**Who it is for**
- A small exploration firm that surveys quarries, galleries and caves, and will run and repair the robot itself.
- It needs to see into passages that are too tight or unsafe for people.

**Product**
- A tethered, tracked camera robot with lights, driven by sight from the surface.
- One robot a year. Parts and workshop time: €12,000 at most, without the sonde.

**Size and mass**
- At most 370 mm wide and 550 mm long, and 260 mm high with the camera level.
- At least 25 mm under the hull.
- At most 8.5 kg, sonde included.

**Driving**
- 0.22 m/s on the level.
- Climbs a 20° slope with 15 N of tether drag, and gets onto a 100 mm step.
- Works 50 m from the operator for 1.2 hours without a stop, at a mean load of 45 W.

**Seeing**
- Looks 90° to each side, and from 25° below level to straight up.
- Carries an extra 0.1 kg action camera on the head, which must not drop when power fails.

**Carrying**
- A sealed 33 kHz locating sonde, 64 mm across, 331 mm long and about 1 kg, with its own battery. It comes off without opening the hull.

**Recovery and safety**
- Is lowered up to 10 m on a rope; the lifting point takes 750 N.
- The tether takes a 300 N pull without loading its electrical connections.
- A stop button at the surface stops all motion, whatever the software does.

**Environment and upkeep**
- Mud, drips and puddles, from -5 to 40 °C; no diving.
- Worn or broken parts are changed with hand tools.

The designer's answer:

## What the cave asks of the machine

The mass budget is 6.5 kg with the sonde. The pieces add up to nearer 7.5 kg, so I take loads from 7.5 kg, or 74 N.

- **Slope:** 74 N × (sin 20° + 0.15 cos 20°) + 15 N of drag = 51 N of pull, with 0.15 for rolling resistance.
- **Landing:** three times the weight on one wheel, 220 N.
- **Rope:** 750 N, about ten times the weight.
- **Energy:** 45 W × 1.2 h = 54 Wh.

## Where the bulky things go

| Choice | Option that loses | Why | Taken |
|---|---|---|---|
| Power | 11.1 V down the tether | 45 W is 4.1 A; a 50 m pair of 0.5 mm² has 3.5 Ω and drops 14 V | 11.1 V, 7 Ah pack on board |
| Track motors | End to end | Each drive reaches 159 mm inward; two need 318 mm, and the seats are 194 mm apart | Left motor in the nose, right one in the tail |
| Track motors | One above the other | Two 40 mm housings need 80 mm; the hull has 62 mm inside | As above |
| Sonde | Inside the hull | It is 64 mm across | On the right of the deck, on saddles with releasable ties |
| 100 mm step | Tracks alone | The front axle is only 58 mm up | Two driven side bars |

A polished canister, 25 mm across, sits on the left of the deck, and a braided cord crosses the rear.

## A hull that is also the bearing housing

Sheet alone cannot seat bearings and seals. The side plates are 12 mm thick: a 5 mm bearing and a 5 mm lip seal sit back to back with 2 mm between them. Pockets take out the rest. A rolled 1.52 mm skin, cross bars, a beam and a rear bulkhead close the box with screws and sealant.

The decks are 197 mm wide and lift out between the tracks. Shims stop their foam gasket at 1.3 mm from 2 mm, a squeeze of 35 %.

## Tracks that pull and can be tightened

A 24-tooth sprocket moves 12 links of 28 mm a turn, or 336 mm. At 40 rpm that is 0.22 m/s.

| Axis | Needed | Available |
|---|---|---|
| Each track | 51 N / 2 × 53.5 mm = 1.4 N m | 1.5 N m continuous, 4 N m peak |
| Side bars | 7.7 N m | 3.8 N m continuous, 13 N m peak |
| Tilt | 0.30 N m load + 0.68 N m friction | 1.05 N m continuous, 3 N m stall |
| Pan | Friction, inertia, and 0.30 N m × sin 20° = 0.10 N m of overhang on the slope | 0.7 N m continuous, 2 N m stall |

The drive wheel overhangs its bearings, so the shaft has two 608 bearings of its own. A 220 N landing puts 220 × 52.5 / 17 = 680 N on the outer one and nothing on the gearbox. A slotted coupling passes torque only. A V-ring, grease and a lip seal keep mud out.

The idler axles clamp to nuts in blind T-slots, so no hole enters the hull. A jack bolt moves the end wheel through 16 mm. That takes up 32 mm of track, more than one link.

## Getting the nose up

With the bars' tips on the floor, the nose takes 74 N × 168 / 227 = 55 N at the tips. At a lever of 0.14 m that is 7.7 N m. Turning the bars to about 28° below level raises the front axle by 100 mm.

One 10 mm shaft joins both bars. A bus servo drives it through 20- and 40-tooth gears. The pinion has its own bearings, so the servo's spline carries torque alone.

## A head squeezed between the roof and the sonde

The tilt axis is 194 mm up. The level camera's underside is then at 168 mm, and the sonde's top at 167 mm. To look 25° down over the sonde, the axis would have to be at 240 mm and the lamps would reach 280 mm. The height limit wins, and the view down to the right is lost. For the buyer: may it stand 280 mm high, or will turning the whole robot do?

Hobby servos turn the head. The pan servo rides with it, and its pinion runs round a fixed gear of equal size. On the tilt pivot, disc springs press a friction washer with 240 N. The washer gives 240 N × 0.3 × 7.8 mm = 0.56 N m and the springs' edge about 0.12 N m more. This holds the 0.30 N m of head and extra camera twice over without power; half the force would leave a margin of 0.04 N m, which is too thin. The price is a stronger tilt servo, of 3 N m.

## Making one of each

With one robot a year, moulds must earn their place. Only the tread pad gets one: 70 identical pads share a simple two-plate mould. The cost aim also decides for bought track chain, hobby servos, printed wheels and bent brackets.

| Pieces | Material | Process and what it asks |
|---|---|---|
| Side plates, bulkhead, beam, lug | 6061 | Milled; pockets with cutter radii |
| Skin, decks, brackets | 5052 sheet, 1.52 and 1.9 mm | Laser-cut; rolled or bent where needed, bend radius equal to thickness |
| Carriers, bells, wheel hubs, bar hubs, pan cup | 6061 | Turned; the carriers' bearing and seal seats are bored in one chucking |
| Drive shafts, pan gears, bar pinion | 420 stainless | Turned or hobbed; hardened where they rub |
| Bar shaft and gear, axles, couplings | 7075 | Turned, the gear also hobbed; hard anodised |
| Wheel discs, saddles | ASA | Printed flat |
| Sprockets, hub caps, cleats | Acetal | Milled, turned, laser-cut |
| Tread pads | EPDM | Moulded with barbed pegs; no bonding |
| Tray | ABS | Laser-cut |

Motors, servos, bearings, seals, track chain, camera, lamps, battery and connectors are bought.

## Cables that move, and one that gets pulled

The head loom stands in an arch beside the head, clear of the passing cleats, and follows the pan. The tether carries RS-485, video and the stop loop. Its strain cord hooks to an eye bolt in the rear cross bar. The electrical lead runs in a slack bight, so the cord comes taut first. An in-line plug and a quick link free the robot with the hull shut.

The stop loop acts on the motor bridges and servo supplies in hardware.

## Building it and getting back in

1. Fit the tray, battery and board in the skin.
2. Build each side plate with its drive on the bench. Slide in the left plate with the bar shaft, then the right plate over the shaft.
3. Add bars, beam and bulkhead, then wheels, tracks and side bars.
4. Wire it, close the decks, and screw on the finished head.
5. Connect the tether and tie on the sonde.

Cleats unscrew, and pads are held by their pegs alone. With the head turned 38° left, a key reaches all four of its screws, and it lifts off once the loom's junction is unplugged and unscrewed from it. The rear deck comes off after the sonde, the head, the rear lamps, the tether's eye and the rear screw of the cord's middle clip.

## Check against the brief

| Target | Verdict |
|---|---|
| Width 370 mm | Met: 329 mm over the screw heads |
| Length 550 mm | Met: about 499 mm with cleats at both ends and tensioners fully out |
| Height 260 mm, camera level | Met: 234 mm over the lamps, without the tether |
| Clearance 25 mm | Met: 30.8 mm under the floor screws |
| Mass 8.5 kg | To be weighed: 6.5 kg budget, about 7.5 kg by adding up |
| 0.22 m/s | To be tested; 0.22 m/s by calculation |
| 20° slope with drag | Not shown: the climb takes 1.36 of the 1.5 N m, with rolling resistance assumed and seal drag left out; both must be measured at the final mass, and grip tested |
| 100 mm step | To be tested |
| 1.2 h at 45 W | To be tested: at -5 °C the pack gives some 80 % of its 77.7 Wh, and 77.7 Wh × 0.8 / 45 W = 1.38 h, where 5.2 Ah would last 1.0 h. It also gives 1.2 h at 51.8 W, which leaves 6.8 W to hold the track brakes free |
| 50 m working distance | To be tested with the full tether |
| 90° to each side | To be tested with the loom fitted; the joint allows 90° each way |
| 25° down to straight up | Missed at the sides: 28° down from straight ahead to 35° left, 18° further left, and never below 2° above level to the right |
| Extra 0.1 kg camera, held without power | To be tested; by calculation the friction's 0.68 N m is 2.3 times the load of 0.30 N m |
| Sonde, removable | Met: three ties, hull shut |
| Lowering 10 m, 750 N lifting point | Not shown: the bending of lug and bulkhead and the pull on their screws must be worked out, then the whole proof-loaded |
| Tether 300 N | To be tested; the eye is rated 500 N along its shank, but the tether pulls across it, so the bending of its ring and M4 shank at 300 N must be worked out first |
| Stop button | Missed on a slope or with the nose up, as nothing locks tracks or bars; the rest to be tested |
| Mud and puddles, -5 to 40 °C | To be tested |
| Hand tools | Met for pads, cleats, wheels, bars and head; missed for the pressed bearings, which need a press, until a hand-screwed bearing puller and pressing set, which isn't among the robot's parts yet, has been added and tried on each seat |
| One robot a year | Met: one small mould is the only moulding tool |
| €12,000 | Not costed; served by bought chain and servos, printed wheels and bent sheet |

I accept that the right bar lags its gear by about 2° as the long shaft twists. These weak spots stay open:
- Lifting the nose takes the bar servo to twice its continuous rating, so lifts must last seconds. The worm drive asked for below must be geared low enough to end this.
- Lifting the head against its friction uses 0.98 of the 1.05 N m rating. That is too close for an assumed friction: measure the torque, and fit a stronger servo or softer springs if it is higher.
- The control software, still to be written, must enforce the head's limits and the motors' overload time.

I don't accept that the tracks have no parking brake and the bridges only short the motors: the robot can creep down a slope, and a stop that cuts the bar servo can drop a raised nose. Spring-applied brakes on the track motors' own shafts, freed only while the stop loop is closed, must hold (74 N × sin 20° + 15 N of tether pull) / 2 × 53.5 mm = 1.08 N m at each drive wheel. A brake for the bars' 7.7 N m won't go in the 24 mm between their shaft and the floor, so a self-locking worm drive must replace their spur gears. Room and mass of both, the brakes' current and the worm's hold under load are still to be checked.

The model that follows has neither brakes nor worm drive yet. These two, the buyer's answer on the view, the sums still owed above and the choice of the bearing tools hold up its release; the tools' trial has to wait for finished seats.

design.py (build123d, millimetres) builds the pieces and their assembly, and ends with product, the parts list, where each made piece names the folder of its shop programs. Its other words: bodies: what moves as one, the first standing still; joins: how the copies of a body hold; joints: a tree, each at 0 in the pose drawn; holds_by: the pair that keeps a setting, or hand, or load; couples: gears, screws, belts and cables; rolls: how it runs on the floor; cables: drawn only; order: each copy with the way it comes from, and how far; show: about six seconds of the product at work; slack: loose by nature, but captive; along: threaded on before the wire is fixed; yearly: how many are made in a year; spec: the ratings, loads, sizes and flows of such a product; drives: what moves each axis; tools: tool points with their payload; tolerances: datums, sizes and fits that matter, by piece. Part 1 of 5:

FILE: design.py
"""A tethered, tracked camera robot for caves and galleries. The nose points to -y; +x is the robot's left."""

import math
from functools import cache

from build123d import *


X, Y, Z = Vector(1, 0, 0), Vector(0, 1, 0), Vector(0, 0, 1)
SIDES = (1, -1)  # left, right
UPRIGHT = (Align.CENTER, Align.CENTER, Align.MIN)
HANGING = (Align.CENTER, Align.CENTER, Align.MAX)
THREAD_PITCH = {2.5: 0.45, 3: 0.5, 4: 0.7, 5: 0.8, 6: 1, 8: 1.25}
CLEARANCE = {2.5: 2.9, 3: 3.4, 4: 4.5, 5: 5.5, 6: 6.6, 8: 8.4}
LEAD = 0.5  # lead-in chamfer
SEAT_PRESS, JOURNAL_PRESS = 0.01, 0.005  # a turning bearing ring is pressed: seats M7, journals k5
HARD_COAT = 0.025  # hard anodising; half of it grows outward
THIN, THICK = 1.52, 1.9  # the two gauges of sheet; each is bent over a radius of its own thickness
CLINCH_HOLE, STANDOFF_HOLE = 4.2, 5.4  # self-clinching M3 nuts and standoffs want +0.08, so their holes are drilled

# Tracks
PITCH, TRACK_W, TRACK_X = 28, 53, 127
LINKS_ROUND, LINKS_ALONG = 12, 12  # links that would wrap a wheel; links between the end axles
LINK_T, LINK_WINDOW, LINK_GAP, TRACK_PIN_D = 6, 14, 0.5, 3
PAD_T, PAD_L, PAD_NOTCH_W, PAD_BRIDGE = 3, 26.6, 23, 12
HATCH_STEP, HATCH_W, HATCH_DEPTH = 7.5, 1.5, 1.8
PEG_X, PEG_Y, PEG_D, PEG_HEAD_D, PEG_TIP_D, PEG_HEAD_L = 19, 6.5, 3.2, 4.2, 2.6, 2  # four barbed pegs hold a pad in its link
PEG_WEB, PEG_ROOM_D = 3, 6.2  # the pegs' heads and the cleats' screws lie sunk in the link's inner face
CLEAT_W, CLEAT_L, CLEAT_H, CLEAT_FOOT, CLEAT_BLADE = 15, 20, 18, 6, 4
CLEAT_LINK = {1: 35, -1: 4}
PITCH_R = PITCH / 2 / math.tan(math.pi / LINKS_ROUND)
AXLE_Y = LINKS_ALONG * PITCH / 2
AXLE_Z = PITCH_R + LINK_T / 2 + PAD_T
DRIVE_Y = {1: -AXLE_Y, -1: AXLE_Y}  # the left motor lies in the nose, the right one in the tail

# Wheels; z runs outward from the middle of the track
DISC_R, DISC_H, DISC_WEB, DISC_RIM, DISC_BOSS_D = 49.2, 10, 1.8, 1.6, 31
BLADES = 10
BLADE_PATH = [(15, 0), (32, 16), (48, 46)]  # radius and angle of a spoke's crest
BLADE_AHEAD, BLADE_BEHIND, BLADE_CREST, BLADE_START = 5, 1.5, 1.1, -8
WINDOW_R, DISC_RIB_W = (25.5, 46), 1.6  # between these radii the discs are open from spoke to spoke
SPROCKET_W, TEETH, SPROCKET_R, GULLET_R, GULLET_AT, TOOTH_FLANK = 12, 24, 55, 3.5, 52.6, 20
SPROCKET_RIM_R, SPROCKET_HUB_R, SPOKE_W, SPOKE_BOSS_R = 46.5, 16.5, 4, 4
WHEEL_SCREWS, WHEEL_SCREW_R, WHEEL_SCREW_ANGLE = 5, 20.5, 18
HUB_D, HUB_FLANGE_D, HUB_FLANGE_T, HUB_IN, HUB_OUT, HUB_RECESS = 27, 47, 4, -14, 13.5, 5
HUB_PIN, HUB_VENT_D = (3, 26), 5.2  # a coiled spring pin drives and locates the wheel, and the sprocket shuts it in
CAP_PRESS, CAP_RIM, CAP_GROOVE, CAP_CROWN = 0.09, 2.5, 0.9, 1.4  # a hub cap is pushed in, and prised out by its groove
HUB_SEAT = -SPROCKET_W / 2 - DISC_WEB
WHEEL_BEARING = (8, 22, 7)  # bearing 608: bore, outside, width
IDLER_SPAN = HUB_OUT - HUB_RECESS - HUB_IN - 2 * WHEEL_BEARING[2]
LAND_RELIEF = 0.4  # the second bearing of a pair stops on the spacer, so far short of its shoulder

# Hull
HULL_HALF, RIM_Z, NOSE_R, NOSE_Y, TAIL_Y = 102, 96, 31, -166, 186
NOSE_Z, FLOOR_Z = RIM_Z - NOSE_R, RIM_Z - 2 * NOSE_R
LIP_Y, SEAM_Y = -148, -29  # where the skin ends on top; where the two decks meet
PLATE_T, PLATE_WEB, DRIVE_WEB, PLATE_RIM, POCKET_R = 12, 1.5, 5, 4, 4
RIB_Y, RIB_W, THIN_RIB_W, BOSS_R = 130, 7, 3, 12.5
INNER_HALF = HULL_HALF - PLATE_T
DECK_HALF = 98.5  # the decks lift out between the tracks
EDGE_X, DECK_EDGE_X = 95, 93.5  # screws along the hull's edges; a driver reaches those of the decks past the tracks
GASKET_T, GASKET_GAP, SHIM_D, GASKET_OVERHANG, SEAM_BAND = 2, 1.3, 5, 1, 8  # a bonded shim ring at each screw stops the squeeze at 35 %
FRONT_BAND, SHIM_PAD_R = 5, 5  # the gasket is narrow where the screws are far apart, so that it lifts the deck less
DECK_SEAT = RIM_Z + GASKET_GAP
DECK_Z, LIP_Z = DECK_SEAT + THIN, RIM_Z + THIN
BAR_W, BAR_H = 12.7, 9.525  # cross bars
BAR_Z = RIM_Z - BAR_H / 2
FRONT_BAR_Y, REAR_BAR_Y = -145.5, TAIL_Y - BAR_W / 2
FRONT_BAR_POCKET, FRONT_BAR_POCKET_X = (68, 9, 7), 41
BEAM_FRONT, BEAM_REAR, BEAM_BOSS, BEAM_SKIN, BEAM_LUG_R = -40.5, -11, 18.5, 2, 4.5
BEAM_POCKET, BEAM_POCKET_X = (54, 24.5), 49
BEAM_SCREW_Y = (-35.5, -24.5)
BULKHEAD_T, BULKHEAD_WEB, BULKHEAD_TOP = 6.35, 2.5, 95
BACK_Y = TAIL_Y + BULKHEAD_T
BULKHEAD_SIDE_Z, BULKHEAD_TOP_X, BULKHEAD_TOP_Z, BULKHEAD_FLOOR_X = (37.5, 81), (-72, -38, 38, 72), 89.8, (-60, 0, 60)
SWITCH_AT, SOCKET_AT, VENT_AT = (71, 73), (71, 52), (30, 78)  # x and z on the bulkhead
FLOOR_SCREW_Y = (-RIB_Y, -42, 42, RIB_Y)
LIP_SCREW_Y = -153
FRONT_EDGE_Y, REAR_EDGE_Y = (-RIB_Y, -60), (42, 102, 162)
FRONT_MIDDLE_Y, REAR_BEAM_SCREW = (-143.4, -36.5), (82, -15.5)
SEAM_SCREW_X = 47  # two more screws hold the front deck's rear edge down, behind the loom and under the sonde
CLIP_X, CLIP_Y, SADDLE_CLIP_SPAN = 85.5, 128, 18
STRIP_W, STRIP_L, STRIP_T, STRIP_LIP, STRIP_GROOVE, STRIP_GROOVE_DEPTH = 9, 82, 2, 2, 1, 0.3
LOOM_AT, TETHER_AT, LED_AT, LED_HOLE = (46, -49), (24, 165), (2, 138), 6.5
BLANK_AT, DECK_PLUG_AT, DECK_PLUG_D, DECK_PLUG_HEAD = (0, 151), (53, 160), 16, (20, 2)
LOOM_D, CORE_D, LEAD_D, RUBBER_GRIP = 7, 5, 2.5, 0.88  # bushes have so much of their cable's diameter
LOOM_BEND = 3.6  # in diameters: the loom flexes at every pan, so it bends wider than the fixed leads
GLAND_D, GLAND_L, GLAND_HEAD, BUNDLE_D = 10, 7, (14, 2), 3.5  # loom and tether are potted in glands; their cores run on inside as thin bundles
ELBOW_D, ELBOW_Z, ELBOW_REACH = 10, 6, 9  # the tether's gland points astern

# Track drive; z runs outward from the carrier's seat on the side plate; all of it
CARRIER_D, CARRIER_FOOT, SPIGOT_D, SPIGOT_L, REGISTER_D, REGISTER_L = 40, 3, 22, 13, 37, 2
SEAL = (8, 16, 7)  # lip seal: shaft, outside, width
SEAL_Z, BEARING_Z, BEARING_SPAN, END_PLAY = 1, -2, 10, 0.2
CARRIER_MOUTH, V_RING_D, V_RING_W = 9, 12, 3  # V-ring V-8A, 3.7 wide when free; grease fills the room between it and the lip seal
INNER_BEARING_Z = BEARING_Z - BEARING_SPAN - 2 * WHEEL_BEARING[2]
CARRIER_END = INNER_BEARING_Z - END_PLAY
CARRIER_SCREW_R, MOTOR_SCREW_R = 15, 14
MOTOR_Z, MOTOR_D, GEARBOX_L, MOTOR_L, MOTOR_SHAFT_L, MOTOR_PILOT_D = -54, 36, 44, 57, 20, 22
BELL_BORE, BELL_FLOOR, BELL_WAIST_D, BELL_WAIST_L = 19, 7, 37, 14
COUPLING_D, COUPLING_L, COUPLING_END, COUPLING_SLOT, COUPLING_SCREWS = 16, 22, -27.5, (3.2, 6), (4.5, 11.5)
CROSS_PIN_Z, SHAFT_INNER, SHAFT_OUTER, SHAFT_FLAT = -30.5, -33.5, 36, 3.5
DRIVE_X = HULL_HALF - DRIVE_WEB
HUB_PIN_Z = TRACK_X - DRIVE_X

# Idler axles and tensioner; z runs outward from the side plate; all of it
# Each axle is clamped from outside to a nut in a blind T-slot. With both clamps of a side slack, the jack bolt pushes the end wheel out and the
# middle wheel follows, so that both halves of the track tighten; the travel is worth more than one link.
AXLE_FLANGE_D, AXLE_FLANGE_T, AXLE_SHOULDER_D, AXLE_BORE, AXLE_WASHER = 20, 6, 12, 5.2, (5.3, 12, 2)
AXLE_SHOULDER = TRACK_X + HUB_IN - HULL_HALF
AXLE_END = TRACK_X + HUB_OUT - HUB_RECESS - HULL_HALF - 2 * END_PLAY
TENSION_TRAVEL = 8  # each way at the end wheel, and half of it at the middle one
SLOT_NECK, SLOT_LIP, SLOT_W, SLOT_H, SLOT_ENTRY_D, SLOT_WALL, NECK_RUN_ON = 7, 3, 14.5, 4, 15, 2.5, 3.2
T_NUT_D, T_NUT_FOOT, T_NUT_TONGUE_D, T_NUT_TONGUE = 14, 3.5, 10, 2.5
BLOCK_L, BLOCK_H, BLOCK_W, BLOCK_EAR, BLOCK_SCREW, JACK_Z, JACK_L = 8, 8, 10, 3, 11, 4, 25

HULL_O_RING, O_RING_STEP = (19, 1.5), 1.15  # bore and cord; the step under a flange sets its squeeze

# Side bars; they swing together on one shaft, to lift the nose onto a step or to right the robot
SIDE_BAR_Y, SIDE_BAR_L, SIDE_BAR_T, SIDE_BAR_R, SIDE_BAR_TIP_R, SIDE_BAR_EDGE, SIDE_BAR_DROOP = 84, 150, 4, 19, 13, 0.8, 3
BAR_HUB_D, BAR_FLANGE_T, BAR_SCREWS, BAR_SCREW_R, BAR_SET_SCREWS = 26, 6, 6, 15, (31, 45)
BAR_HUB_X, BAR_HUB_L = HULL_HALF + 1, 56
BAR_HUB_HOLLOW, BAR_HUB_RECESS = (22, 26), (23, 3)

BAR_BEARING, BAR_SEAL, BAR_SHOULDER_D = (10, 19, 5), (10, 18, 5), 16  # bearing 6800 and lip seal: shaft, outside, width
BAR_MODULE, BAR_PINION_TEETH, BAR_GEAR_TEETH, BAR_BACKLASH, BAR_GEAR_W = 1, 20, 40, 0.1, 8
BAR_GEAR_L, BAR_GEAR_HUB_D, BAR_COLLAR_D = 18, 18, 12.5
KEY_W, KEY_SEAT, KEY_WAY, HUB_KEY_L, GEAR_KEY_L = 3, 1.8, 1.4, 25, 14  # parallel keys DIN 6885 A, 3 x 3: their depths in shaft and hub
CIRCLIP_GROOVE, CIRCLIP_T, BAR_END_PLAY = (9.6, 1.1), 1, 0.4  # circlip DIN 471 for 10
BAR_PINION_Y = SIDE_BAR_Y - BAR_MODULE * (BAR_PINION_TEETH + BAR_GEAR_TEETH) / 2
BAR_SERVO, BAR_SERVO_IN, BAR_SERVO_BOSS, BAR_SPLINE, BAR_SPLINE_END = (35, 58, 44), 14, 1.5, (8, 7.2), 8  # its case; the spline's tip and root
MOUNT, MOUNT_MIDDLE, MOUNT_WALL, MOUNT_CHANNEL = (37, 30, 17), 4, 7, 23  # x runs up, y forward and z outward from the servo's face
MOUNT_SCREW_PITCH, MOUNT_PIN, MOUNT_PIN_PITCH = (29, 20), (3, 8), 30

# Hull lamps
LAMP_X, LAMP_Y, LAMP_D, LAMP_L, LAMP_DROP, LAMP_SCREW_X = 54, 199, 26, 7, 17.5, 7.5
LAMP_GLAND_L = 1  # the moulded outlet of a lamp's lead
LAMP_BRACKET_W, LAMP_BRACKET_L, LAMP_FOOT_X, LAMP_FOOT_Y, LAMP_PATTERN_Y = 24, 43, 6, 38.5, 25.5
REAR_BRACKET_L, REAR_FOOT_Y = 28, LAMP_Y - REAR_BAR_Y  # the rear brackets' screws go through the deck into the rear cross bar, and hold its edge down
PATTERN_D, PATTERN_R = 8, 8  # the hole pattern of hobby servo brackets
LEAD_HOLE, NOSE_LEAD_ANGLE, TAIL_LEAD_Z = 5, 28, DECK_Z + THICK - LAMP_DROP  # each bush lies on its lamp's axis

# Sonde, 64 mm standard deep type; z runs forward from the seam of its cap
SONDE_D, SONDE_X, SONDE_Z, SONDE_SEAM_Y = 64, -61, 135, 53
SONDE_BARREL, SONDE_NOSE, SONDE_TIP_D, SONDE_TIP_L, SONDE_CAP_BARREL, SONDE_CAP_L = 201, 233, 29, 18, 43, 74
SONDE_LED_Z, SONDE_LED_ANGLE, SONDE_JOINT, SONDE_TIP_FLAT, SONDE_TIP_FLAT_ANGLE = 9, 23, 0.4, 12.5, -10
SONDE_PEG_D, SONDE_PEG_L = 16, 9  # the red cap is pushed on
TIE_Y, TIE_W, TIE_T = (-119, 17, 86), 4.8, 1.2
SADDLE_W, SADDLE_L, SADDLE_H, SADDLE_TUNNEL, SADDLE_SCREW_Y = 24, 28, 6.5, 1.6, 9

# Bright canister on the left of the deck
CANISTER_X, CANISTER_CAP_D, CANISTER_TUBE_D, CANISTER_WALL = 78, 25, 22.225, 1.5
CANISTER_FRONT, CANISTER_REAR, CANISTER_SPIGOT, CANISTER_SCREW = -128, -49, 6, 4.5
DOME_BARREL, REAR_CAP_L = 11, 18
CANISTER_HOLLOW, CANISTER_END_WALL = 16, 5
CANISTER_Z = DECK_Z + CANISTER_CAP_D / 2

# Recovery shackle, and the tether: its strain cord is hooked to an eye on the rear cross bar, and passes by its plug
EYE_AT, EYE_R, EYE_WIRE, EYE_COLLAR, EYE_SHANK, EYE_SHIM_D = (10, REAR_BAR_Y), 5, 3, (8, 2), 10, 7
QUICK_LINK_WIRE, QUICK_LINK_R, QUICK_LINK_L = 2.5, 4.25, 12
SHEATH_D, SHEATH_END, SHEATH_LEAN = 9, (-1, 175, 140), 10
LINE_D, LINE_SOCKET_L, LINE_PLUG_L, LINE_THREAD = 10, 30, 32, (8, 6)  # an M8 in-line connector ends the sheath
LUG_X, LUG_PIN_Y, LUG_PIN_Z, LUG_EYE_W, LUG_EYE_R = -21, 7, 91, 9, 6.5
LUG_W, LUG_T, LUG_BOLT_X, LUG_BOLT_Z, LUG_FOOT, LUG_BASE_H = 40, 4, 14, 80, 66, 19
SHACKLE_WIRE, SHACKLE_R, SHACKLE_LEG, SHACKLE_PIN, LUG_EYE_D = 4, 8, 10, 5, 6.5

# Head; x runs the way the camera looks, y to its left
PAN, TILT, TRIM = 38, 5, 6  # degrees to the left, up, and up again
TILT_Z, TRIM_X, TRIM_REACH = 194, 77, 110
SERVO_L, SERVO_W, SERVO_H, SERVO_SHAFT_IN = 40, 20, 38, 10  # standard hobby servo
SERVO_TAB, SERVO_TAB_T, SERVO_TABS_L, SERVO_HOLES, SPLINE_L = 9, 2.5, 54, (48, 10), 4.5
SPLINE_D, SPLINE_ROOT_D, SPLINE_TEETH = 6, 5.4, 25
SERVO_MID = SERVO_L / 2 - SERVO_SHAFT_IN
MODULE, GEAR_TEETH, BACKLASH, PINION_W, PINION_ROOM = 0.6, 20, 0.06, 5, 15
GEAR_CENTRES = MODULE * GEAR_TEETH
SERVO_BOSS, SERVO_SEAMS = (13, 2), (-7, -33)
PAN_BEARING, PAN_BEARING_Z, PAN_SPAN = (10, 19, 5), 82.5, 11  # bearing 6800: bore, outside, width
GEAR_FLOOR = PAN_BEARING_Z + 2 * PAN_BEARING[2] + PAN_SPAN
CUP_D, CUP_OUTSIDE, CUP_BOSS_D, CUP_NECK_D, CUP_FLOOR, CUP_UNDERSIDE, CUP_END = 27, 30, 12.6, 15, 81.5, 78.5, 65
CUP_FLANGE_D, CUP_FLANGE_T, CUP_O_RING, CUP_SCREW_R, CUP_HOLE = 54.5, 2.4, (51, 1.5), 22.5, 30.5
CUP_TOP = DECK_Z + CUP_FLANGE_T
SOCKET_FLOOR, SPINDLE_FLATS, SPINDLE_TOP = 77, 7, 111.3
PAN_HUB_D, PAN_GROOVE_D, PAN_GROOVE_Z, GROOVE_W = 26.7, 24.4, 97, 2
PAN_BASE_Z, PAN_BASE_R, PAN_BASE_FRONT, PAN_SERVO_Z = 102, 30, 26, 112
GEAR_WINDOW, GEAR_LID_W, SERVO_GASKET_GAP = 14.2, 23.5, 1.4  # the gears run in grease, shut in by a lid and a gasket under the servo
PAN_BASE_TOP = PAN_SERVO_Z + SERVO_BOSS[1] - SERVO_GASKET_GAP - THIN
YOKE_W, PAN_YOKE_HALF, PAN_YOKE_TOP, PAN_YOKE_SCREW_Z, YOKE_SCREW_X = 25, 21, 153, 107, 7
PAN_BASE_HALF = PAN_YOKE_HALF - THICK
PAN_BASE_ARM, PAN_BASE_NOTCH_R = 12, 3.3  # the base is a cross; a key reaches the cup's four screws through its corners
TILT_SERVO_Y, SERVO_BRACKET_W, SERVO_BRACKET_TOP, SERVO_FOOT_Y, PIVOT_FOOT, PIVOT_FOOT_Y = -20, 28, 19, -14, 9, 14
SERVO_WALL_Y = TILT_SERVO_Y + SERVO_TAB + SERVO_TAB_T
TILT_YOKE_HALF, TILT_YOKE_REACH, HORN_D = 26, 33, 22
PIVOT_Y, SLEEVE_D, BUSH_FLANGE_D, BUSH_FLANGE_L = 23, 6, 11, 1.2
# Two disc springs press the yoke on a friction washer with 240 N: 0.68 N m, which holds the head and its payload twice over when the servo is off
BRAKE_D, DISC_SPRING, DISC_SPRING_FITTED = 22, (6.2, 12.5, 0.5), 0.63  # DIN 2093 B 12.5: bore, outside, thickness; 0.85 high when free
NUT_BAR, NUT_BAR_L = 6.35, 17  # square bar behind the tilt servo's tabs, where no spanner fits
JUNCTION, JUNCTION_Z, JUNCTION_SCREW_Z = (50, 16, 18), 124, 120  # where the loom splits, on the pan yoke's left
OUTLET_D, OUTLET_X, OUTLET_Y, OUTLET_L, OUTLET_LEAN = 11, 19, 40, 30, 25  # a stiff outlet leads the loom up, so that its loop stays clear of the cleats
LEAD_SOCKET, LEAD_PLUG, LEAD_SOCKET_Y, LEAD_SOCKET_X = (6, 7), (8.5, 14), 32, (-20, -10, 0, 10, 20)  # M8 snap-in connectors
CAMERA_D, CAMERA_FRONT, CAMERA_SEAM, CAMERA_WINDOW_D, FRICTION_T = 52, 40, 4, 27, 0.8
CAMERA_BRACKET_X, CAMERA_BRACKET_H, CAMERA_BRACKET_R, CLOCK_SCREW_Y = TILT_YOKE_REACH + THICK, 21, 6.5, 16
CAMERA_BRACKET_HALF = CAMERA_D / 2 + FRICTION_T
SPOT_X, SPOT_Y, SPOT_Z = 104, 45, (0, 27)  # the backs of the two lamps beside the camera
SPOT_FOOT_X, SPOT_FOOT_H, SPOT_NECK_H, SPOT_STRIP_W = (47, 57), 18, 27, 14

TRAY_W, TRAY_FRONT, TRAY_REAR, TRAY_T, TRAY_POST = 150, -136, 146, 2, 8
TRAY_NOTCH_X, TRAY_NOTCH_Y = 27, (7, 117)  # room for the drive of the side bars
TRAY_SEAT = FLOOR_Z - THIN + TRAY_POST
TRAY_Z = TRAY_SEAT + TRAY_T
TRAY_SCREWS = [(x, y) for x in (-69, 69) for y in (-124, 0, 124)]
BATTERY, BATTERY_Y, STRAP_X, STRAP_W, STRAP_T = (111, 68, 20), -92, 30, 12, 1.5
STOP_L, STOP_H, STOP_TENON, STOP_X = 40, 12, 28, BATTERY[0] / 2 + LEAD + TRAY_T / 2  # the battery's end stops
XT60, XT60_DEPTH, XT60_PITCH = (15.6, 16, 8), 7, 7.2  # the XT60 plug, and how far it enters the pack
PLUG_GRIP = 0.04  # plugs and fuse are held by sprung contacts and catches, drawn as a tight fit
BOARD_W, BOARD_L, BOARD_T, BOARD_X, BOARD_Y, BOARD_POST = 120, 84, 1.6, -16, 86, 25  # the board lies lengthwise, above the side bars' shaft
BOARD_HOLES = [(x, y) for x in (-55, 55) for y in (-37, 37)]
BOARD_Z = TRAY_Z + BOARD_POST
FUSE_AT, TERMINAL_AT, TERMINAL_PITCH = (66, -88), (-35, 5), 8.5
# Keyed sockets on the board: JST series, ways, and the middle of the row of pins.
# The supply has four ways, with its leads in the middle two, so that its plug cannot change places with a motor's
SOCKETS = {"supply": ("VH", 4, -2, -35), "left motor": ("VH", 2, 34, -35), "right motor": ("VH", 2, -44, -35), "charger": ("VH", 3, -19, -35),
           "tether": ("XH", 8, 10, 37), "head": ("XH", 10, -19, 37), "bar servo": ("XH", 4, 42.5, 37),
           "front left lamp": ("XH", 2, -55, -6), "front right lamp": ("XH", 2, -55, 3), "rear right lamp": ("XH", 2, -55, 12),
           "rear left lamp": ("XH", 2, -55, 21), "indicator": ("XH", 2, 30, 37)}
SOCKET_SIZES = {"VH": (3.96, 3.9, 6.8, 1.4, 11, 16.5), "XH": (2.5, 4.9, 5.75, 0.5, 7, 9.8)}  # pitch, ends, depth, offset of the body, height, height with plug


# ---------------------------------------------------------------- sketches and holes

def outline(points):
    """A polygon; a third number rounds that corner, or chamfers it if negative."""
    with BuildSketch(mode=Mode.PRIVATE) as sketch:
        with BuildLine():
            Polyline([p[:2] for p in points], close=True)
        make_face()
        for x, y, size in (p for p in points if len(p) == 3):
            corner = sketch.vertices().sort_by_distance((x, y, 0))[0]
            fillet(corner, size) if size > 0 else chamfer(corner, -size)
    return sketch.sketch


def half_section(points):
    """The section of a round piece from (diameter, z) points, to be revolved about Z."""
    return Plane.XZ * outline([(p[0] / 2, *p[1:]) for p in points])


def round_corners(sketch, radius):
    """A pocket as a cutter of that radius leaves it."""
    with BuildSketch(mode=Mode.PRIVATE) as pocket:
        add(sketch)
        offset(amount=-radius)
        offset(amount=radius)
    return pocket.sketch


def polar(radius, angle):
    return radius * math.cos(math.radians(angle)), radius * math.sin(math.radians(angle))


def bolt_circle(radius, count, start=0):
    return [polar(radius, start + 360 * k / count) for k in range(count)]


def bored(at, along, d, depth, **more):
    """One row of a hole table; the depth is that of the full diameter."""
    return {"at": tuple(at), "along": tuple(along), "d": d, "depth": depth, **more}


def tapped(at, along, size, thread, pitch=None):
    pitch = pitch or THREAD_PITCH[size]
    return bored(at, along, round(size - pitch, 1), thread + 3 * pitch, tap=size, tap_depth=thread, pitch=pitch)


def tapped_through(at, along, size, wall):
    return tapped(at, along, size, wall + 2 * THREAD_PITCH[size])


def sheet_hole(at, along, d=CLEARANCE[3]):
    """A hole that is drilled through sheet, after any bending."""
    return bored(at, along, d, THICK + 0.1)


def drills(table):
    """What the drills and taps of a hole table take away."""
    cutters = []
    for h in table:
        d, depth = h.get("ream", h["d"]), h["depth"]
        mouth = [(h["tap"], 0), (h["tap"], h["tap_depth"]), (d, h["tap_depth"])] if "tap" in h else [(d, 0)]
        shape = Solid.revolve(half_section([(0, -0.5), (mouth[0][0], -0.5), *mouth[1:], (d, depth), (0, depth + 0.3 * d)]).face(), 360, Axis.Z)
        cutters.append(Plane(h["at"], z_dir=h["along"]).location * shape)
    return cutters


def angle_section(corner, first, second, t):
    """Sheet bent once: the inner corner, and the signed lengths of its legs along x and y."""
    (x, y), u, v = corner, math.copysign(t, first), math.copysign(t, second)
    return outline([(x + first, y), (x, y, t), (x, y + second), (x - u, y + second), (x - u, y - v, 2 * t), (x + first, y - v)])


def channel_section(web, reach, half, t):
    """Sheet bent to a U: the x of its web's inner face, the x where the legs end, and half the inner width."""
    back = web + math.copysign(t, web - reach)
    return outline([(reach, half), (web, half, t), (web, -half, t), (reach, -half), (reach, -half - t), (back, -half - t, 2 * t),
                    (back, half + t, 2 * t), (reach, half + t)])


def gear_outline(module=MODULE, teeth=GEAR_TEETH, backlash=BACKLASH):
    """Involute teeth of 20 degrees, the first one on +x."""
    pitch, alpha = module * teeth / 2, math.radians(20)
    base, tip, root = pitch * math.cos(alpha), pitch + module, pitch - 1.25 * module
    involute = lambda a: math.tan(a) - a
    half = lambda r: math.degrees((math.pi * module / 2 - backlash) / 2 / pitch + involute(alpha) - involute(math.acos(min(base / r, 1))))
    start = max(base, root + 0.25 * module)
    flank = [(r, half(r)) for r in (root, start, (start + pitch) / 2, pitch, (pitch + tip) / 2, tip)]
    tooth = [(r, -a) for r, a in flank] + flank[::-1]
    return outline([polar(r, a + 360 * k / teeth) for k in range(teeth) for r, a in tooth])


def spline_points(tip, root):
    """A 25-tooth servo spline."""
    return [polar((root if k % 2 else tip) / 2, 180 * k / SPLINE_TEETH) for k in range(2 * SPLINE_TEETH)]


SPLINE_POINTS, BAR_SPLINE_POINTS = spline_points(SPLINE_D, SPLINE_ROOT_D), spline_points(*BAR_SPLINE)


# ---------------------------------------------------------------- hull

def axle_slots(side):
    """For the middle and the end idler: the y of the slot's entry hole, and that of the axle at the slot's far end."""
    entry = (T_NUT_D + SLOT_ENTRY_D) / 2
    return [(side * (y - travel - entry), side * (y + travel)) for y, travel in ((0, TENSION_TRAVEL / 2), (AXLE_Y, TENSION_TRAVEL))]


def slot_sketch(first, last, width):
    with BuildSketch(mode=Mode.PRIVATE) as slot:
        with Locations(((first + last) / 2, AXLE_Z)):
            SlotCenterToCenter(abs(last - first), width)
    return slot.sketch


def neck_sketch(entry, last):
    """The neck of a T-slot runs on to make room for the nut's tongue."""
    return slot_sketch(entry, last + math.copysign(NECK_RUN_ON, last - entry), SLOT_NECK)


BAR_SEAT_D = BAR_BEARING[1] - SEAT_PRESS
MOUNT_SCREWS = [(a * MOUNT_SCREW_PITCH[0] / 2, MOUNT_MIDDLE + b * MOUNT_SCREW_PITCH[1] / 2) for a in SIDES for b in SIDES]
MOUNT_PINS = [(s * MOUNT_PIN_PITCH / 2, MOUNT_MIDDLE) for s in SIDES]
MOUNT_PIN_DEPTH = MOUNT_PIN[1] / 2 + 1.5
PLATE_MOUNT_SCREWS = [(BAR_PINION_Y - y, AXLE_Z + x) for x, y in MOUNT_SCREWS]
PLATE_PIN_HOLES = [bored((-PLATE_T, BAR_PINION_Y - y, AXLE_Z + x), X, 2.9, MOUNT_PIN_DEPTH, ream=3.02) for x, y in MOUNT_PINS]


def plate_pockets(side):
    """The pockets of a side plate in y and z: the deep ones, and the shallow one round the drive."""
    top, bottom, boss_z, drive_y = RIM_Z - PLATE_RIM, FLOOR_Z + PLATE_RIM, RIM_Z - BAR_H - 1, DRIVE_Y[side]
    middle, (entry, _) = axle_slots(side)
    with BuildSketch(mode=Mode.PRIVATE) as room:
        with Locations((NOSE_Y, NOSE_Z)):
            Circle(NOSE_R - PLATE_RIM)
        add(outline([(NOSE_Y, bottom), (TAIL_Y - 11, bottom), (TAIL_Y - 11, 42), (TAIL_Y - PLATE_RIM, 42), (TAIL_Y - PLATE_RIM, 76),
                     (TAIL_Y - 14, 76), (TAIL_Y - 14, top), (NOSE_Y, top)]))
        with Locations((drive_y, AXLE_Z)):
            Circle(CARRIER_D / 2 + 0.8)
        with Locations((-RIB_Y, NOSE_Z), (RIB_Y, NOSE_Z)):
            Rectangle(RIB_W, 2 * NOSE_R, mode=Mode.SUBTRACT)
        with Locations((0, AXLE_Z), (SIDE_BAR_Y, AXLE_Z)):
            Rectangle(THIN_RIB_W, 4 * NOSE_R, mode=Mode.SUBTRACT)
        with Locations((SIDE_BAR_Y, AXLE_Z)):
            Circle(BOSS_R, mode=Mode.SUBTRACT)
        if side > 0:
            front, rear, high = BAR_PINION_Y - MOUNT_MIDDLE - MOUNT[1] / 2, BAR_PINION_Y - MOUNT_MIDDLE + MOUNT[1] / 2 + 1, AXLE_Z + MOUNT[0] / 2
            add(outline([(front, FLOOR_Z), (rear, FLOOR_Z), (rear, AXLE_Z), (SIDE_BAR_Y, AXLE_Z), (SIDE_BAR_Y, AXLE_Z + BOSS_R), (rear, AXLE_Z + BOSS_R),
                         (rear, high, POCKET_R), (front, high, POCKET_R)]), mode=Mode.SUBTRACT)
        for first, last in (middle, (entry, 2 * side * AXLE_Y)):
            add(slot_sketch(first, last, SLOT_W + 2 * SLOT_WALL), mode=Mode.SUBTRACT)
        with Locations((entry - side * BLOCK_L / 2, AXLE_Z)):
            RectangleRounded(2 * BLOCK_L, 2 * BLOCK_SCREW + BLOCK_L, POCKET_R, mode=Mode.SUBTRACT)
        with Locations(((SIDE_BAR_Y + RIB_Y) / 2, AXLE_Z)):
            Rectangle(RIB_Y - SIDE_BAR_Y, THIN_RIB_W, mode=Mode.SUBTRACT)
        for first, last in ((LIP_SCREW_Y - 5, -RIB_Y), (BEAM_SCREW_Y[0] - 5, BEAM_SCREW_Y[1] + 5)):
            add(outline([(first, boss_z), (last, boss_z), (last, RIM_Z), (first, RIM_Z)]), mode=Mode.SUBTRACT)
    pockets = [round_corners(face, POCKET_R) for face in room.faces() if face.area > (3 * POCKET_R) ** 2]
    pockets.sort(key=lambda p: abs(p.bounding_box().center().X - drive_y))
    return pockets[1:], pockets[0]


CROSS_SCREW_Y = (FRONT_BAR_Y, *BEAM_SCREW_Y, REAR_BAR_Y)


def plate_edge_holes(side):
    x, deck_x = side * (EDGE_X - HULL_HALF), side * (DECK_EDGE_X - HULL_HALF)
    rim = lambda at, way: tapped(at, way, 3, 7.5) if abs(at[1]) == RIB_Y else tapped_through(at, way, 3, PLATE_RIM)
    floor = lambda y: tapped((x, y, FLOOR_Z), Z, 3, 5.4) if side > 0 and 0 < y < SIDE_BAR_Y else rim((x, y, FLOOR_Z), Z)  # blind under the servo's pad
    return [*(rim((deck_x, y, RIM_Z), -Z) for y in FRONT_EDGE_Y + REAR_EDGE_Y), tapped_through((x, LIP_SCREW_Y, RIM_Z), -Z, 3, BAR_H + 1),
            *(floor(y) for y in FLOOR_SCREW_Y), *(tapped((x, TAIL_Y, z), -Y, 3, 6.5) for z in BULKHEAD_SIDE_Z)]


def block_screw_holes(side):
    entry, _ = axle_slots(side)[1]
    return [tapped((0, entry, AXLE_Z + s * BLOCK_SCREW), -side * X, 3, 6) for s in SIDES]


def bar_seats(side):
    """The y of the bearing seats in a side plate: the side bars' shaft, and on the left its pinion."""
    return (SIDE_BAR_Y, BAR_PINION_Y) if side > 0 else (SIDE_BAR_Y,)


@cache
def seat_cutter(d, depth):
    """What a seat with its lead-in takes away, along +z."""
    return Solid.revolve(half_section([(0, 0), (d + 2 * LEAD, 0), (d, LEAD), (d, depth), (0, depth)]).face(), 360, Axis.Z)


def side_plate(side):
    """Origin on the outer face, under the middle axle."""
    drive_y = DRIVE_Y[side]
    deep, shallow = plate_pockets(side)
    inside, way = Plane.YZ.offset(-side * PLATE_T), side * X
    with BuildPart() as plate:
        with BuildSketch(inside):
            with Locations((NOSE_Y, NOSE_Z)):
                Circle(NOSE_R)
            add(outline([(NOSE_Y, FLOOR_Z), (TAIL_Y, FLOOR_Z), (TAIL_Y, RIM_Z), (NOSE_Y, RIM_Z)]))
            with Locations((SIDE_BAR_Y, AXLE_Z)):
                Circle(BAR_SHOULDER_D / 2, mode=Mode.SUBTRACT)
            with Locations((drive_y, AXLE_Z)):
                Circle(SPIGOT_D / 2, mode=Mode.SUBTRACT)
                with PolarLocations(CARRIER_SCREW_R, 4, 45):
                    Circle(CLEARANCE[4] / 2, mode=Mode.SUBTRACT)
            with Locations(*[(y, BAR_Z) for y in CROSS_SCREW_Y]):
                Circle(CLEARANCE[4] / 2, mode=Mode.SUBTRACT)
        extrude(amount=PLATE_T, dir=way)
        for pocket in deep:
            extrude(inside * pocket, PLATE_T - PLATE_WEB, dir=way, mode=Mode.SUBTRACT)
        extrude(inside * shallow, PLATE_T - DRIVE_WEB, dir=way, mode=Mode.SUBTRACT)
        mouth = plate.edges().filter_by(GeomType.CIRCLE).filter_by(lambda e: (e.arc_center - (-side * DRIVE_WEB, drive_y, AXLE_Z)).length < 0.01).sort_by(SortBy.RADIUS)[0]
        chamfer(mouth, LEAD)
        for entry, last in axle_slots(side):
            with BuildSketch(Plane.YZ):
                with Locations((entry, AXLE_Z)):
                    Circle(SLOT_ENTRY_D / 2)
                add(neck_sketch(entry, last))
            extrude(amount=SLOT_LIP + SLOT_H, dir=-way, mode=Mode.SUBTRACT)
            extrude(Plane.YZ.offset(-side * SLOT_LIP) * slot_sketch(entry, last, SLOT_W), SLOT_H, dir=-way, mode=Mode.SUBTRACT)
        with Locations(Plane((0, SIDE_BAR_Y, AXLE_Z), z_dir=-way)):
            add(seat_cutter(BAR_SEAL[1], BAR_SEAL[2]), mode=Mode.SUBTRACT)
        with Locations(*[Plane((-side * PLATE_T, y, AXLE_Z), z_dir=way) for y in bar_seats(side)]):
            add(seat_cutter(BAR_SEAT_D, BAR_BEARING[2]), mode=Mode.SUBTRACT)
            Hole(BAR_SHOULDER_D / 2, BAR_BEARING[2] + 1)
        if side > 0:
            with Locations(*[Plane((0, y, z), z_dir=way) for y, z in PLATE_MOUNT_SCREWS]):
                Hole(CLEARANCE[3] / 2, PLATE_T)
            add(drills(PLATE_PIN_HOLES), mode=Mode.SUBTRACT)
        add(drills(plate_edge_holes(side) + block_screw_holes(side)), mode=Mode.SUBTRACT)
    return plate.part


@cache
def make_left_side_plate():
    return side_plate(1)


@cache
def make_right_side_plate():
    return side_plate(-1)


FLOOR_SCREWS = [(s * EDGE_X, y) for s in SIDES for y in FLOOR_SCREW_Y] + [(x, TAIL_Y + BULKHEAD_T / 2) for x in BULKHEAD_FLOOR_X]
LIP_SCREWS = [(s * EDGE_X, LIP_SCREW_Y) for s in SIDES]
FRONT_LAMP_FEET, REAR_LAMP_FEET = ([(s * LAMP_X + x, y) for s in SIDES for x in (-LAMP_FOOT_X, LAMP_FOOT_X)] for y in (LAMP_FOOT_Y - LAMP_Y, REAR_BAR_Y))
NOSE_LEAD_WAY = Vector(0, *polar(1, 180 - NOSE_LEAD_ANGLE))
NOSE_LEADS = [Vector(s * LAMP_X, NOSE_Y, NOSE_Z) + NOSE_LEAD_WAY * (NOSE_R + THIN) for s in SIDES]
SKIN_HOLES = [sheet_hole((x, y, FLOOR_Z - THIN), Z, STANDOFF_HOLE) for x, y in TRAY_SCREWS] \
    + [sheet_hole((x, y, LIP_Z), -Z, CLINCH_HOLE) for x, y in FRONT_LAMP_FEET]


@cache
def make_hull_skin():
    with BuildPart() as skin:
        with BuildSketch(Plane.YZ):
            with Locations((NOSE_Y, NOSE_Z)):
                Circle(NOSE_R + THIN)
            add(outline([(NOSE_Y, FLOOR_Z - THIN), (BACK_Y, FLOOR_Z - THIN), (BACK_Y, NOSE_Z), (LIP_Y, NOSE_Z), (LIP_Y, LIP_Z), (NOSE_Y, LIP_Z)]))
            with Locations((NOSE_Y, NOSE_Z)):
                Circle(NOSE_R, mode=Mode.SUBTRACT)
            add(outline([(NOSE_Y, FLOOR_Z), (BACK_Y, FLOOR_Z), (BACK_Y, RIM_Z), (NOSE_Y, RIM_Z)]), mode=Mode.SUBTRACT)
        extrude(amount=HULL_HALF, both=True)
        with Locations(*[(x, y, FLOOR_Z) for x, y in FLOOR_SCREWS], *[(x, y, RIM_Z) for x, y in LIP_SCREWS]):
            Hole(CLEARANCE[3] / 2, 2 * THIN)
        add(drills(SKIN_HOLES), mode=Mode.SUBTRACT)
        with Locations(*[Plane(p, z_dir=NOSE_LEAD_WAY) for p in NOSE_LEADS]):
            Hole(LEAD_HOLE / 2, 2 * THIN)
    return skin.part


BULKHEAD_SCREWS = [(s * EDGE_X, z) for s in SIDES for z in BULKHEAD_SIDE_Z] + [(x, BULKHEAD_TOP_Z) for x in BULKHEAD_TOP_X]
LUG_BOLTS = [(LUG_X + s * LUG_BOLT_X, LUG_BOLT_Z) for s in SIDES]
BULKHEAD_FLOOR_HOLES = [tapped((x, BULKHEAD_T / 2, FLOOR_Z), Z, 3, 7.5) for x in BULKHEAD_FLOOR_X]
SWITCH_D, SOCKET_D, VENT_D = 16, 8, 6
BULKHEAD_HOLES = [(BULKHEAD_SCREWS, CLEARANCE[3]), (LUG_BOLTS, CLEARANCE[5]), ([(s * LAMP_X, TAIL_LEAD_Z) for s in SIDES], LEAD_HOLE),
                  ([SOCKET_AT], SOCKET_D + 0.2), ([SWITCH_AT], SWITCH_D + 0.2)]
VENT_HOLE = tapped((VENT_AT[0], BULKHEAD_T - BULKHEAD_WEB, VENT_AT[1]), Y, VENT_D, BULKHEAD_WEB + 1.5, 0.75)


@cache
def make_rear_bulkhead():
    """Origin on the face that meets the side plates. Its pocket leaves a solid pad under the lug."""
    front, edge, (right, left) = Plane.XZ, HULL_HALF - 2, (LUG_X + s * LUG_W / 2 for s in (-1, 1))
    with BuildPart() as bulkhead:
        with BuildSketch(front):
            add(outline([(-HULL_HALF, FLOOR_Z), (HULL_HALF, FLOOR_Z), (HULL_HALF, BULKHEAD_TOP, 2), (-HULL_HALF, BULKHEAD_TOP, 2)]))
            for places, d in BULKHEAD_HOLES:
                with Locations(*places):
                    Circle(d / 2, mode=Mode.SUBTRACT)
        extrude(amount=-BULKHEAD_T)
        with BuildSketch(front):
            add(outline([(-edge, 44.5, POCKET_R), (INNER_HALF - 2, 44.5, POCKET_R), (INNER_HALF - 2, 86, POCKET_R),
                         (left, 86, POCKET_R), (left, LUG_FOOT, 2), (right, LUG_FOOT, 2), (right, 86, POCKET_R),
                         (-INNER_HALF, 86, POCKET_R), (-INNER_HALF, 74), (-edge, 74, POCKET_R)]))
        extrude(amount=BULKHEAD_WEB - BULKHEAD_T, mode=Mode.SUBTRACT)
        add(drills(BULKHEAD_FLOOR_HOLES + [VENT_HOLE]), mode=Mode.SUBTRACT)
    return bulkhead.part


BAR_END_HOLES = [tapped((s * INNER_HALF, 0, 0), -s * X, 4, 8) for s in SIDES]
FRONT_BAR_HOLES = [*BAR_END_HOLES, tapped((0, FRONT_MIDDLE_Y[0] - FRONT_BAR_Y, BAR_H / 2), -Z, 3, 6.2)]
REAR_BAR_HOLES = [*BAR_END_HOLES, *(tapped((x, 0, BAR_H / 2), -Z, 3, 6.2) for x, _ in [(0, REAR_BAR_Y), *REAR_LAMP_FEET]),
                  *(tapped((x, BAR_W / 2, BULKHEAD_TOP_Z - BAR_Z), -Y, 3, 7) for x in BULKHEAD_TOP_X), tapped_through((EYE_AT[0], 0, BAR_H / 2), -Z, 4, BAR_H)]


def cross_bar(holes):
    with BuildPart() as bar:
        Box(2 * INNER_HALF, BAR_W, BAR_H)
        add(drills(holes), mode=Mode.SUBTRACT)
    return bar.part


@cache
def make_front_cross_bar():
    length, width, depth = FRONT_BAR_POCKET
    with BuildPart() as bar:
        add(cross_bar(FRONT_BAR_HOLES))
        with BuildSketch(Plane.XY.offset(-BAR_H / 2)):
            with GridLocations(2 * FRONT_BAR_POCKET_X, 0, 2, 1):
                SlotOverall(length, width)
        extrude(amount=depth, mode=Mode.SUBTRACT)
    return bar.part


@cache
def make_rear_cross_bar():
    return cross_bar(REAR_BAR_HOLES)


SEAM_SCREWS = [(x, FRONT_MIDDLE_Y[1]) for x in (-SEAM_SCREW_X, 0, SEAM_SCREW_X)]
REAR_BEAM_SCREWS = [(s * REAR_BEAM_SCREW[0], REAR_BEAM_SCREW[1]) for s in SIDES]
BEAM_END_HOLES = [tapped((s * INNER_HALF, y, BAR_Z), -s * X, 4, 8) for s in SIDES for y in BEAM_SCREW_Y]
CUP_SCREWS = bolt_circle(CUP_SCREW_R, 4, PAN + 45)  # all four lie open with the head 38 degrees to the left

BEAM_DECK_HOLES = [tapped_through((x, y, RIM_Z), -Z, 3, BAR_H) for x, y in SEAM_SCREWS + REAR_BEAM_SCREWS + CUP_SCREWS]


def beam_outline():
    with BuildSketch(mode=Mode.PRIVATE) as plan:
        add(outline([(-INNER_HALF, BEAM_FRONT), (INNER_HALF, BEAM_FRONT), (INNER_HALF, BEAM_REAR), (-INNER_HALF, BEAM_REAR)]))
        Circle(BEAM_BOSS)
        with PolarLocations(0, 2, PAN + 45, 180):
            SlotCenterToCenter(2 * CUP_SCREW_R, 2 * BEAM_LUG_R)
        offset(amount=5)
        offset(amount=-5)
        Circle(CUP_HOLE / 2, mode=Mode.SUBTRACT)
    return plan.sketch


@cache
def make_middle_beam():
    """Origin on the pan axis. It ties the side plates, carries the decks' seam, and takes the screws of the pan cup."""
    underside = RIM_Z - BAR_H
    with BuildPart() as beam:
        extrude(Plane.XY.offset(underside) * beam_outline(), BAR_H, dir=Z)
        with BuildSketch(mode=Mode.PRIVATE) as rooms:
            with Locations(*[(s * BEAM_POCKET_X, (BEAM_FRONT + BEAM_REAR) / 2) for s in SIDES]):
                Rectangle(*BEAM_POCKET)
            with Locations(*SEAM_SCREWS):
                Circle(BEAM_LUG_R, mode=Mode.SUBTRACT)
        for room in rooms.faces():
            extrude(Plane.XY.offset(underside) * round_corners(room, 5), BAR_H - BEAM_SKIN, dir=Z, mode=Mode.SUBTRACT)
        add(drills(BEAM_END_HOLES + BEAM_DECK_HOLES), mode=Mode.SUBTRACT)
    return beam.part


FRONT_DECK_SCREWS = [(s * DECK_EDGE_X, y) for s in SIDES for y in FRONT_EDGE_Y] + [(0, FRONT_MIDDLE_Y[0])] + SEAM_SCREWS
REAR_DECK_SCREWS = [(s * DECK_EDGE_X, y) for s in SIDES for y in REAR_EDGE_Y] + REAR_BEAM_SCREWS
CLIP_SCREWS = [(s * CLIP_X, CLIP_Y) for s in SIDES]
SADDLE_CLIP_SCREWS = [(0, REAR_BAR_Y), (0, REAR_BAR_Y - SADDLE_CLIP_SPAN)]
SADDLE_SCREWS = [(SONDE_X, y + s * SADDLE_SCREW_Y) for y in TIE_Y for s in SIDES]
FRONT_DECK_NUTS = SADDLE_SCREWS[:2]
REAR_DECK_NUTS = SADDLE_SCREWS[2:] + SADDLE_CLIP_SCREWS[1:] + CLIP_SCREWS + [BLANK_AT]
REAR_DECK_HOLES = REAR_DECK_SCREWS + SADDLE_CLIP_SCREWS[:1] + REAR_LAMP_FEET + CUP_SCREWS
SHIMS = FRONT_DECK_SCREWS + REAR_DECK_HOLES
CANISTER_SCREWS = [(CANISTER_X, CANISTER_FRONT - CANISTER_SCREW), (CANISTER_X, CANISTER_REAR + CANISTER_SCREW)]


def flat_sheet(sketch, thickness, holes):
    with BuildPart() as sheet:
        with BuildSketch():
            add(sketch)
            for places, d in holes:
                with Locations(*places):
                    Circle(d / 2, mode=Mode.SUBTRACT)
        extrude(amount=thickness)
    return sheet.part


def deck_outline(front, rear):
    return outline([(-DECK_HALF, front, 1), (DECK_HALF, front, 1), (DECK_HALF, rear, 1), (-DECK_HALF, rear, 1)])


@cache
def make_front_deck():
    return flat_sheet(deck_outline(LIP_Y + 0.3, SEAM_Y - 0.2), THIN,
                      [(FRONT_DECK_SCREWS + CANISTER_SCREWS, CLEARANCE[3]), (FRONT_DECK_NUTS, CLINCH_HOLE), ([LOOM_AT], GLAND_D + 0.2)])


@cache
def make_rear_deck():
    return flat_sheet(deck_outline(SEAM_Y + 0.2, TAIL_Y), THIN,
                      [(REAR_DECK_HOLES, CLEARANCE[3]), (REAR_DECK_NUTS, CLINCH_HOLE), ([EYE_AT], CLEARANCE[4]), ([TETHER_AT], GLAND_D + 0.2),
                       ([DECK_PLUG_AT], DECK_PLUG_D + 0.2), ([LED_AT], LED_HOLE), ([(0, 0)], CUP_HOLE)])


@cache
def make_deck_gasket():
    with BuildSketch() as frame:
        add(deck_outline(LIP_Y + 0.3, TAIL_Y))
        for front, rear in ((LIP_Y + 0.3 + FRONT_BAND, SEAM_Y - SEAM_BAND), (SEAM_Y + SEAM_BAND, REAR_BAR_Y - BAR_W / 2)):
            with Locations((0, (front + rear) / 2)):
                RectangleRounded(2 * (INNER_HALF - GASKET_OVERHANG), rear - front, 2, mode=Mode.SUBTRACT)
        with Locations((0, FRONT_MIDDLE_Y[0] + 1), *SEAM_SCREWS, *[(x, y) for x, y in CUP_SCREWS if y < BEAM_REAR]):
            Circle(SHIM_PAD_R)
    return flat_sheet(frame.sketch, GASKET_T, [(SHIMS, SHIM_D), ([EYE_AT], EYE_SHIM_D)])


@cache
def make_nose_strip():
    with BuildPart() as strip:
        with BuildSketch():
            RectangleRounded(STRIP_L, STRIP_W, 1.5)
        extrude(amount=STRIP_T)
        with Locations((0, STRIP_LIP - STRIP_W / 2, STRIP_T)):
            Box(STRIP_L, STRIP_GROOVE, STRIP_GROOVE_DEPTH, align=HANGING, mode=Mode.SUBTRACT)
    return strip.part


def lamp_bracket(length, foot_y, corner_r):
    """Origin under the foot, in the plane of the flange's inner face."""
    half, centre = LAMP_BRACKET_W / 2, THICK - LAMP_DROP
    with BuildPart() as bracket:
        extrude(Plane.YZ * angle_section((0, 0), length, centre - half, THICK), half, both=True)
        fillet(bracket.edges().filter_by(Axis.Z).group_by(Axis.Y)[-1], corner_r)
        fillet(bracket.edges().filter_by(Axis.Y).group_by(Axis.Z)[0], half - 0.5)
        with Locations(*[(s * LAMP_FOOT_X, foot_y) for s in SIDES]):
            Hole(CLEARANCE[3] / 2)
        with Locations(Plane.XZ.shift_origin((0, 0, centre))):
            Hole(LEAD_HOLE / 2)
            with Locations(*[(s * LAMP_SCREW_X, 0) for s in SIDES]):
                Hole(CLEARANCE[3] / 2)
    return bracket.part


@cache
def make_lamp_bracket():
    with BuildPart() as bracket:
        add(lamp_bracket(LAMP_BRACKET_L, LAMP_FOOT_Y, 5))
        with Locations((0, LAMP_PATTERN_Y)):
            Hole(PATTERN_D / 2)
            with PolarLocations(PATTERN_R, 4, 45):
                Hole(1.1)
    return bracket.part


@cache
def make_rear_lamp_bracket():
    return lamp_bracket(REAR_BRACKET_L, REAR_FOOT_Y, 1)


LUG_HOLES = [bored((s * LUG_BOLT_X, LUG_T, LUG_BOLT_Z), -Y, CLEARANCE[5], LUG_T + 1) for s in SIDES]


@cache
def make_recovery_lug():
    """Origin on the bulkhead's back."""
    top = LUG_PIN_Z + LUG_EYE_R
    with BuildPart() as lug:
        with BuildSketch(Plane.YZ):
            add(outline([(0, LUG_FOOT), (LUG_T, LUG_FOOT), (LUG_PIN_Y + LUG_EYE_R, LUG_PIN_Z - LUG_EYE_R / 2, LUG_EYE_R),
                         (LUG_PIN_Y + LUG_EYE_R, top, LUG_EYE_R), (0, top, LUG_EYE_R - 1)]))
            with Locations((LUG_PIN_Y, LUG_PIN_Z)):
                Circle(LUG_EYE_D / 2, mode=Mode.SUBTRACT)
        extrude(amount=LUG_EYE_W / 2, both=True)
        with Locations((0, LUG_T / 2, LUG_FOOT)):
            Box(LUG_W, LUG_T, LUG_BASE_H, align=UPRIGHT)
        add(drills(LUG_HOLES), mode=Mode.SUBTRACT)
    return lug.part


@cache
def make_sonde_saddle():
    """The tie passes through the tunnel in its foot."""
    with BuildPart() as saddle:
        with BuildSketch():
            RectangleRounded(SADDLE_W, SADDLE_L, 3)
        extrude(amount=SADDLE_H)
        with Locations((0, 0, SONDE_Z - DECK_Z)):
            Cylinder(SONDE_D / 2, SADDLE_L, rotation=(90, 0, 0), mode=Mode.SUBTRACT)
        Box(SADDLE_W, TIE_W + 0.8, SADDLE_TUNNEL, align=UPRIGHT, mode=Mode.SUBTRACT)
        with Locations(*[(0, s * SADDLE_SCREW_Y, SADDLE_H) for s in SIDES]):
            CounterBoreHole(CLEARANCE[3] / 2, 3.2, SADDLE_H - 2.2)
    return saddle.part


CANISTER_BORE = CANISTER_TUBE_D - 2 * CANISTER_WALL
CANISTER_HOLES = [tapped_through((0, -CANISTER_CAP_D / 2, CANISTER_SCREW), Y, 3, (CANISTER_CAP_D - CANISTER_HOLLOW) / 2 + 1)]


def canister_end(length, crown):
    spigot, floor = CANISTER_BORE - 0.15, length - CANISTER_END_WALL
    with BuildPart() as end:
        revolve(half_section([(0, floor), (CANISTER_HOLLOW, floor), (CANISTER_HOLLOW, -CANISTER_SPIGOT), (spigot, -CANISTER_SPIGOT, -LEAD), (spigot, 0),
                              (CANISTER_CAP_D, 0, -LEAD), (CANISTER_CAP_D, length, crown), (0, length)]), Axis.Z)
        add(drills(CANISTER_HOLES), mode=Mode.SUBTRACT)
    return end.part


@cache
def make_canister_dome():
    return canister_end(DOME_BARREL + CANISTER_CAP_D / 2, CANISTER_CAP_D / 2 - 0.5)


@cache
def make_canister_cap():
    return canister_end(REAR_CAP_L, 7)


@cache
def make_canister_tube():
    with BuildPart() as tube:
        Cylinder(CANISTER_TUBE_D / 2, CANISTER_REAR - CANISTER_FRONT, align=UPRIGHT)
        Hole(CANISTER_BORE / 2)
    return tube.part


def on_board(x, y):
    """Where a place of the board lies in the hull; the board's x points forward."""
    return BOARD_X + y, BOARD_Y - x


BOARD_POSTS = [on_board(*at) for at in BOARD_HOLES]
FUSE_SCREWS = [(FUSE_AT[0], FUSE_AT[1] + s * 18) for s in SIDES]
TERMINAL_SCREWS = [(TERMINAL_AT[0] + s * 18, TERMINAL_AT[1]) for s in SIDES]
TRAY_BOLTS = FUSE_SCREWS + TERMINAL_SCREWS


@cache
def make_tray():
    half, (first, last) = TRAY_W / 2, TRAY_NOTCH_Y
    with BuildSketch() as plan:
        add(outline([(-half, TRAY_FRONT, 8), (half, TRAY_FRONT, 8), (half, first, 4), (TRAY_NOTCH_X, first, 4), (TRAY_NOTCH_X, last, 4), (half, last, 4),
                     (half, last + 14, 4), (TRAY_NOTCH_X, TRAY_REAR, 4), (-half, TRAY_REAR, 8)]))
        with Locations((0, BATTERY_Y)):
            with GridLocations(2 * STRAP_X, BATTERY[1] + STRAP_T, 2, 2):
                SlotOverall(STRAP_W + 5, 4, mode=Mode.SUBTRACT)
            RectangleRounded(36, 52, 6, mode=Mode.SUBTRACT)
            with GridLocations(2 * STOP_X, 0, 2, 1):
                Rectangle(TRAY_T + 0.1, STOP_TENON + 0.2, mode=Mode.SUBTRACT)
        with Locations((BOARD_X - 7, BOARD_Y)):
            RectangleRounded(78, 96, 8, mode=Mode.SUBTRACT)
        with Locations((0, -28)):
            RectangleRounded(124, 32, 8, mode=Mode.SUBTRACT)
    return flat_sheet(plan.sketch, TRAY_T, [(TRAY_SCREWS + BOARD_POSTS + TRAY_BOLTS, CLEARANCE[3])])


@cache
def make_battery_stop():
    """Its shoulders lie on y = 0; the tenon is cemented into the tray."""
    half, tenon = STOP_L / 2, STOP_TENON / 2
    return flat_sheet(outline([(-tenon, -TRAY_T), (tenon, -TRAY_T), (tenon, 0), (half, 0), (half, STOP_H, 3), (-half, STOP_H, 3), (-half, 0), (-tenon, 0)]),
                      TRAY_T, [])


@cache
def make_control_board():
    power_pins = [(x + (k - (ways - 1) / 2) * SOCKET_SIZES[series][0], y) for series, ways, x, y in SOCKETS.values() if series == "VH" for k in range(ways)]
    with BuildSketch() as plan:
        RectangleRounded(BOARD_W, BOARD_L, 2)
    return flat_sheet(plan.sketch, BOARD_T, [(BOARD_HOLES, 3.2), (power_pins, 1.7)])


# ---------------------------------------------------------------- track drive

CARRIER_HOLES = [bored((x, y, 0), -Z, CLEARANCE[4], 1 - CARRIER_END) for x, y in bolt_circle(CARRIER_SCREW_R, 4, 45)]
CARRIER_GROOVE = (SPIGOT_D - 2.4, 1.7)  # root diameter and z of the O-ring's groove
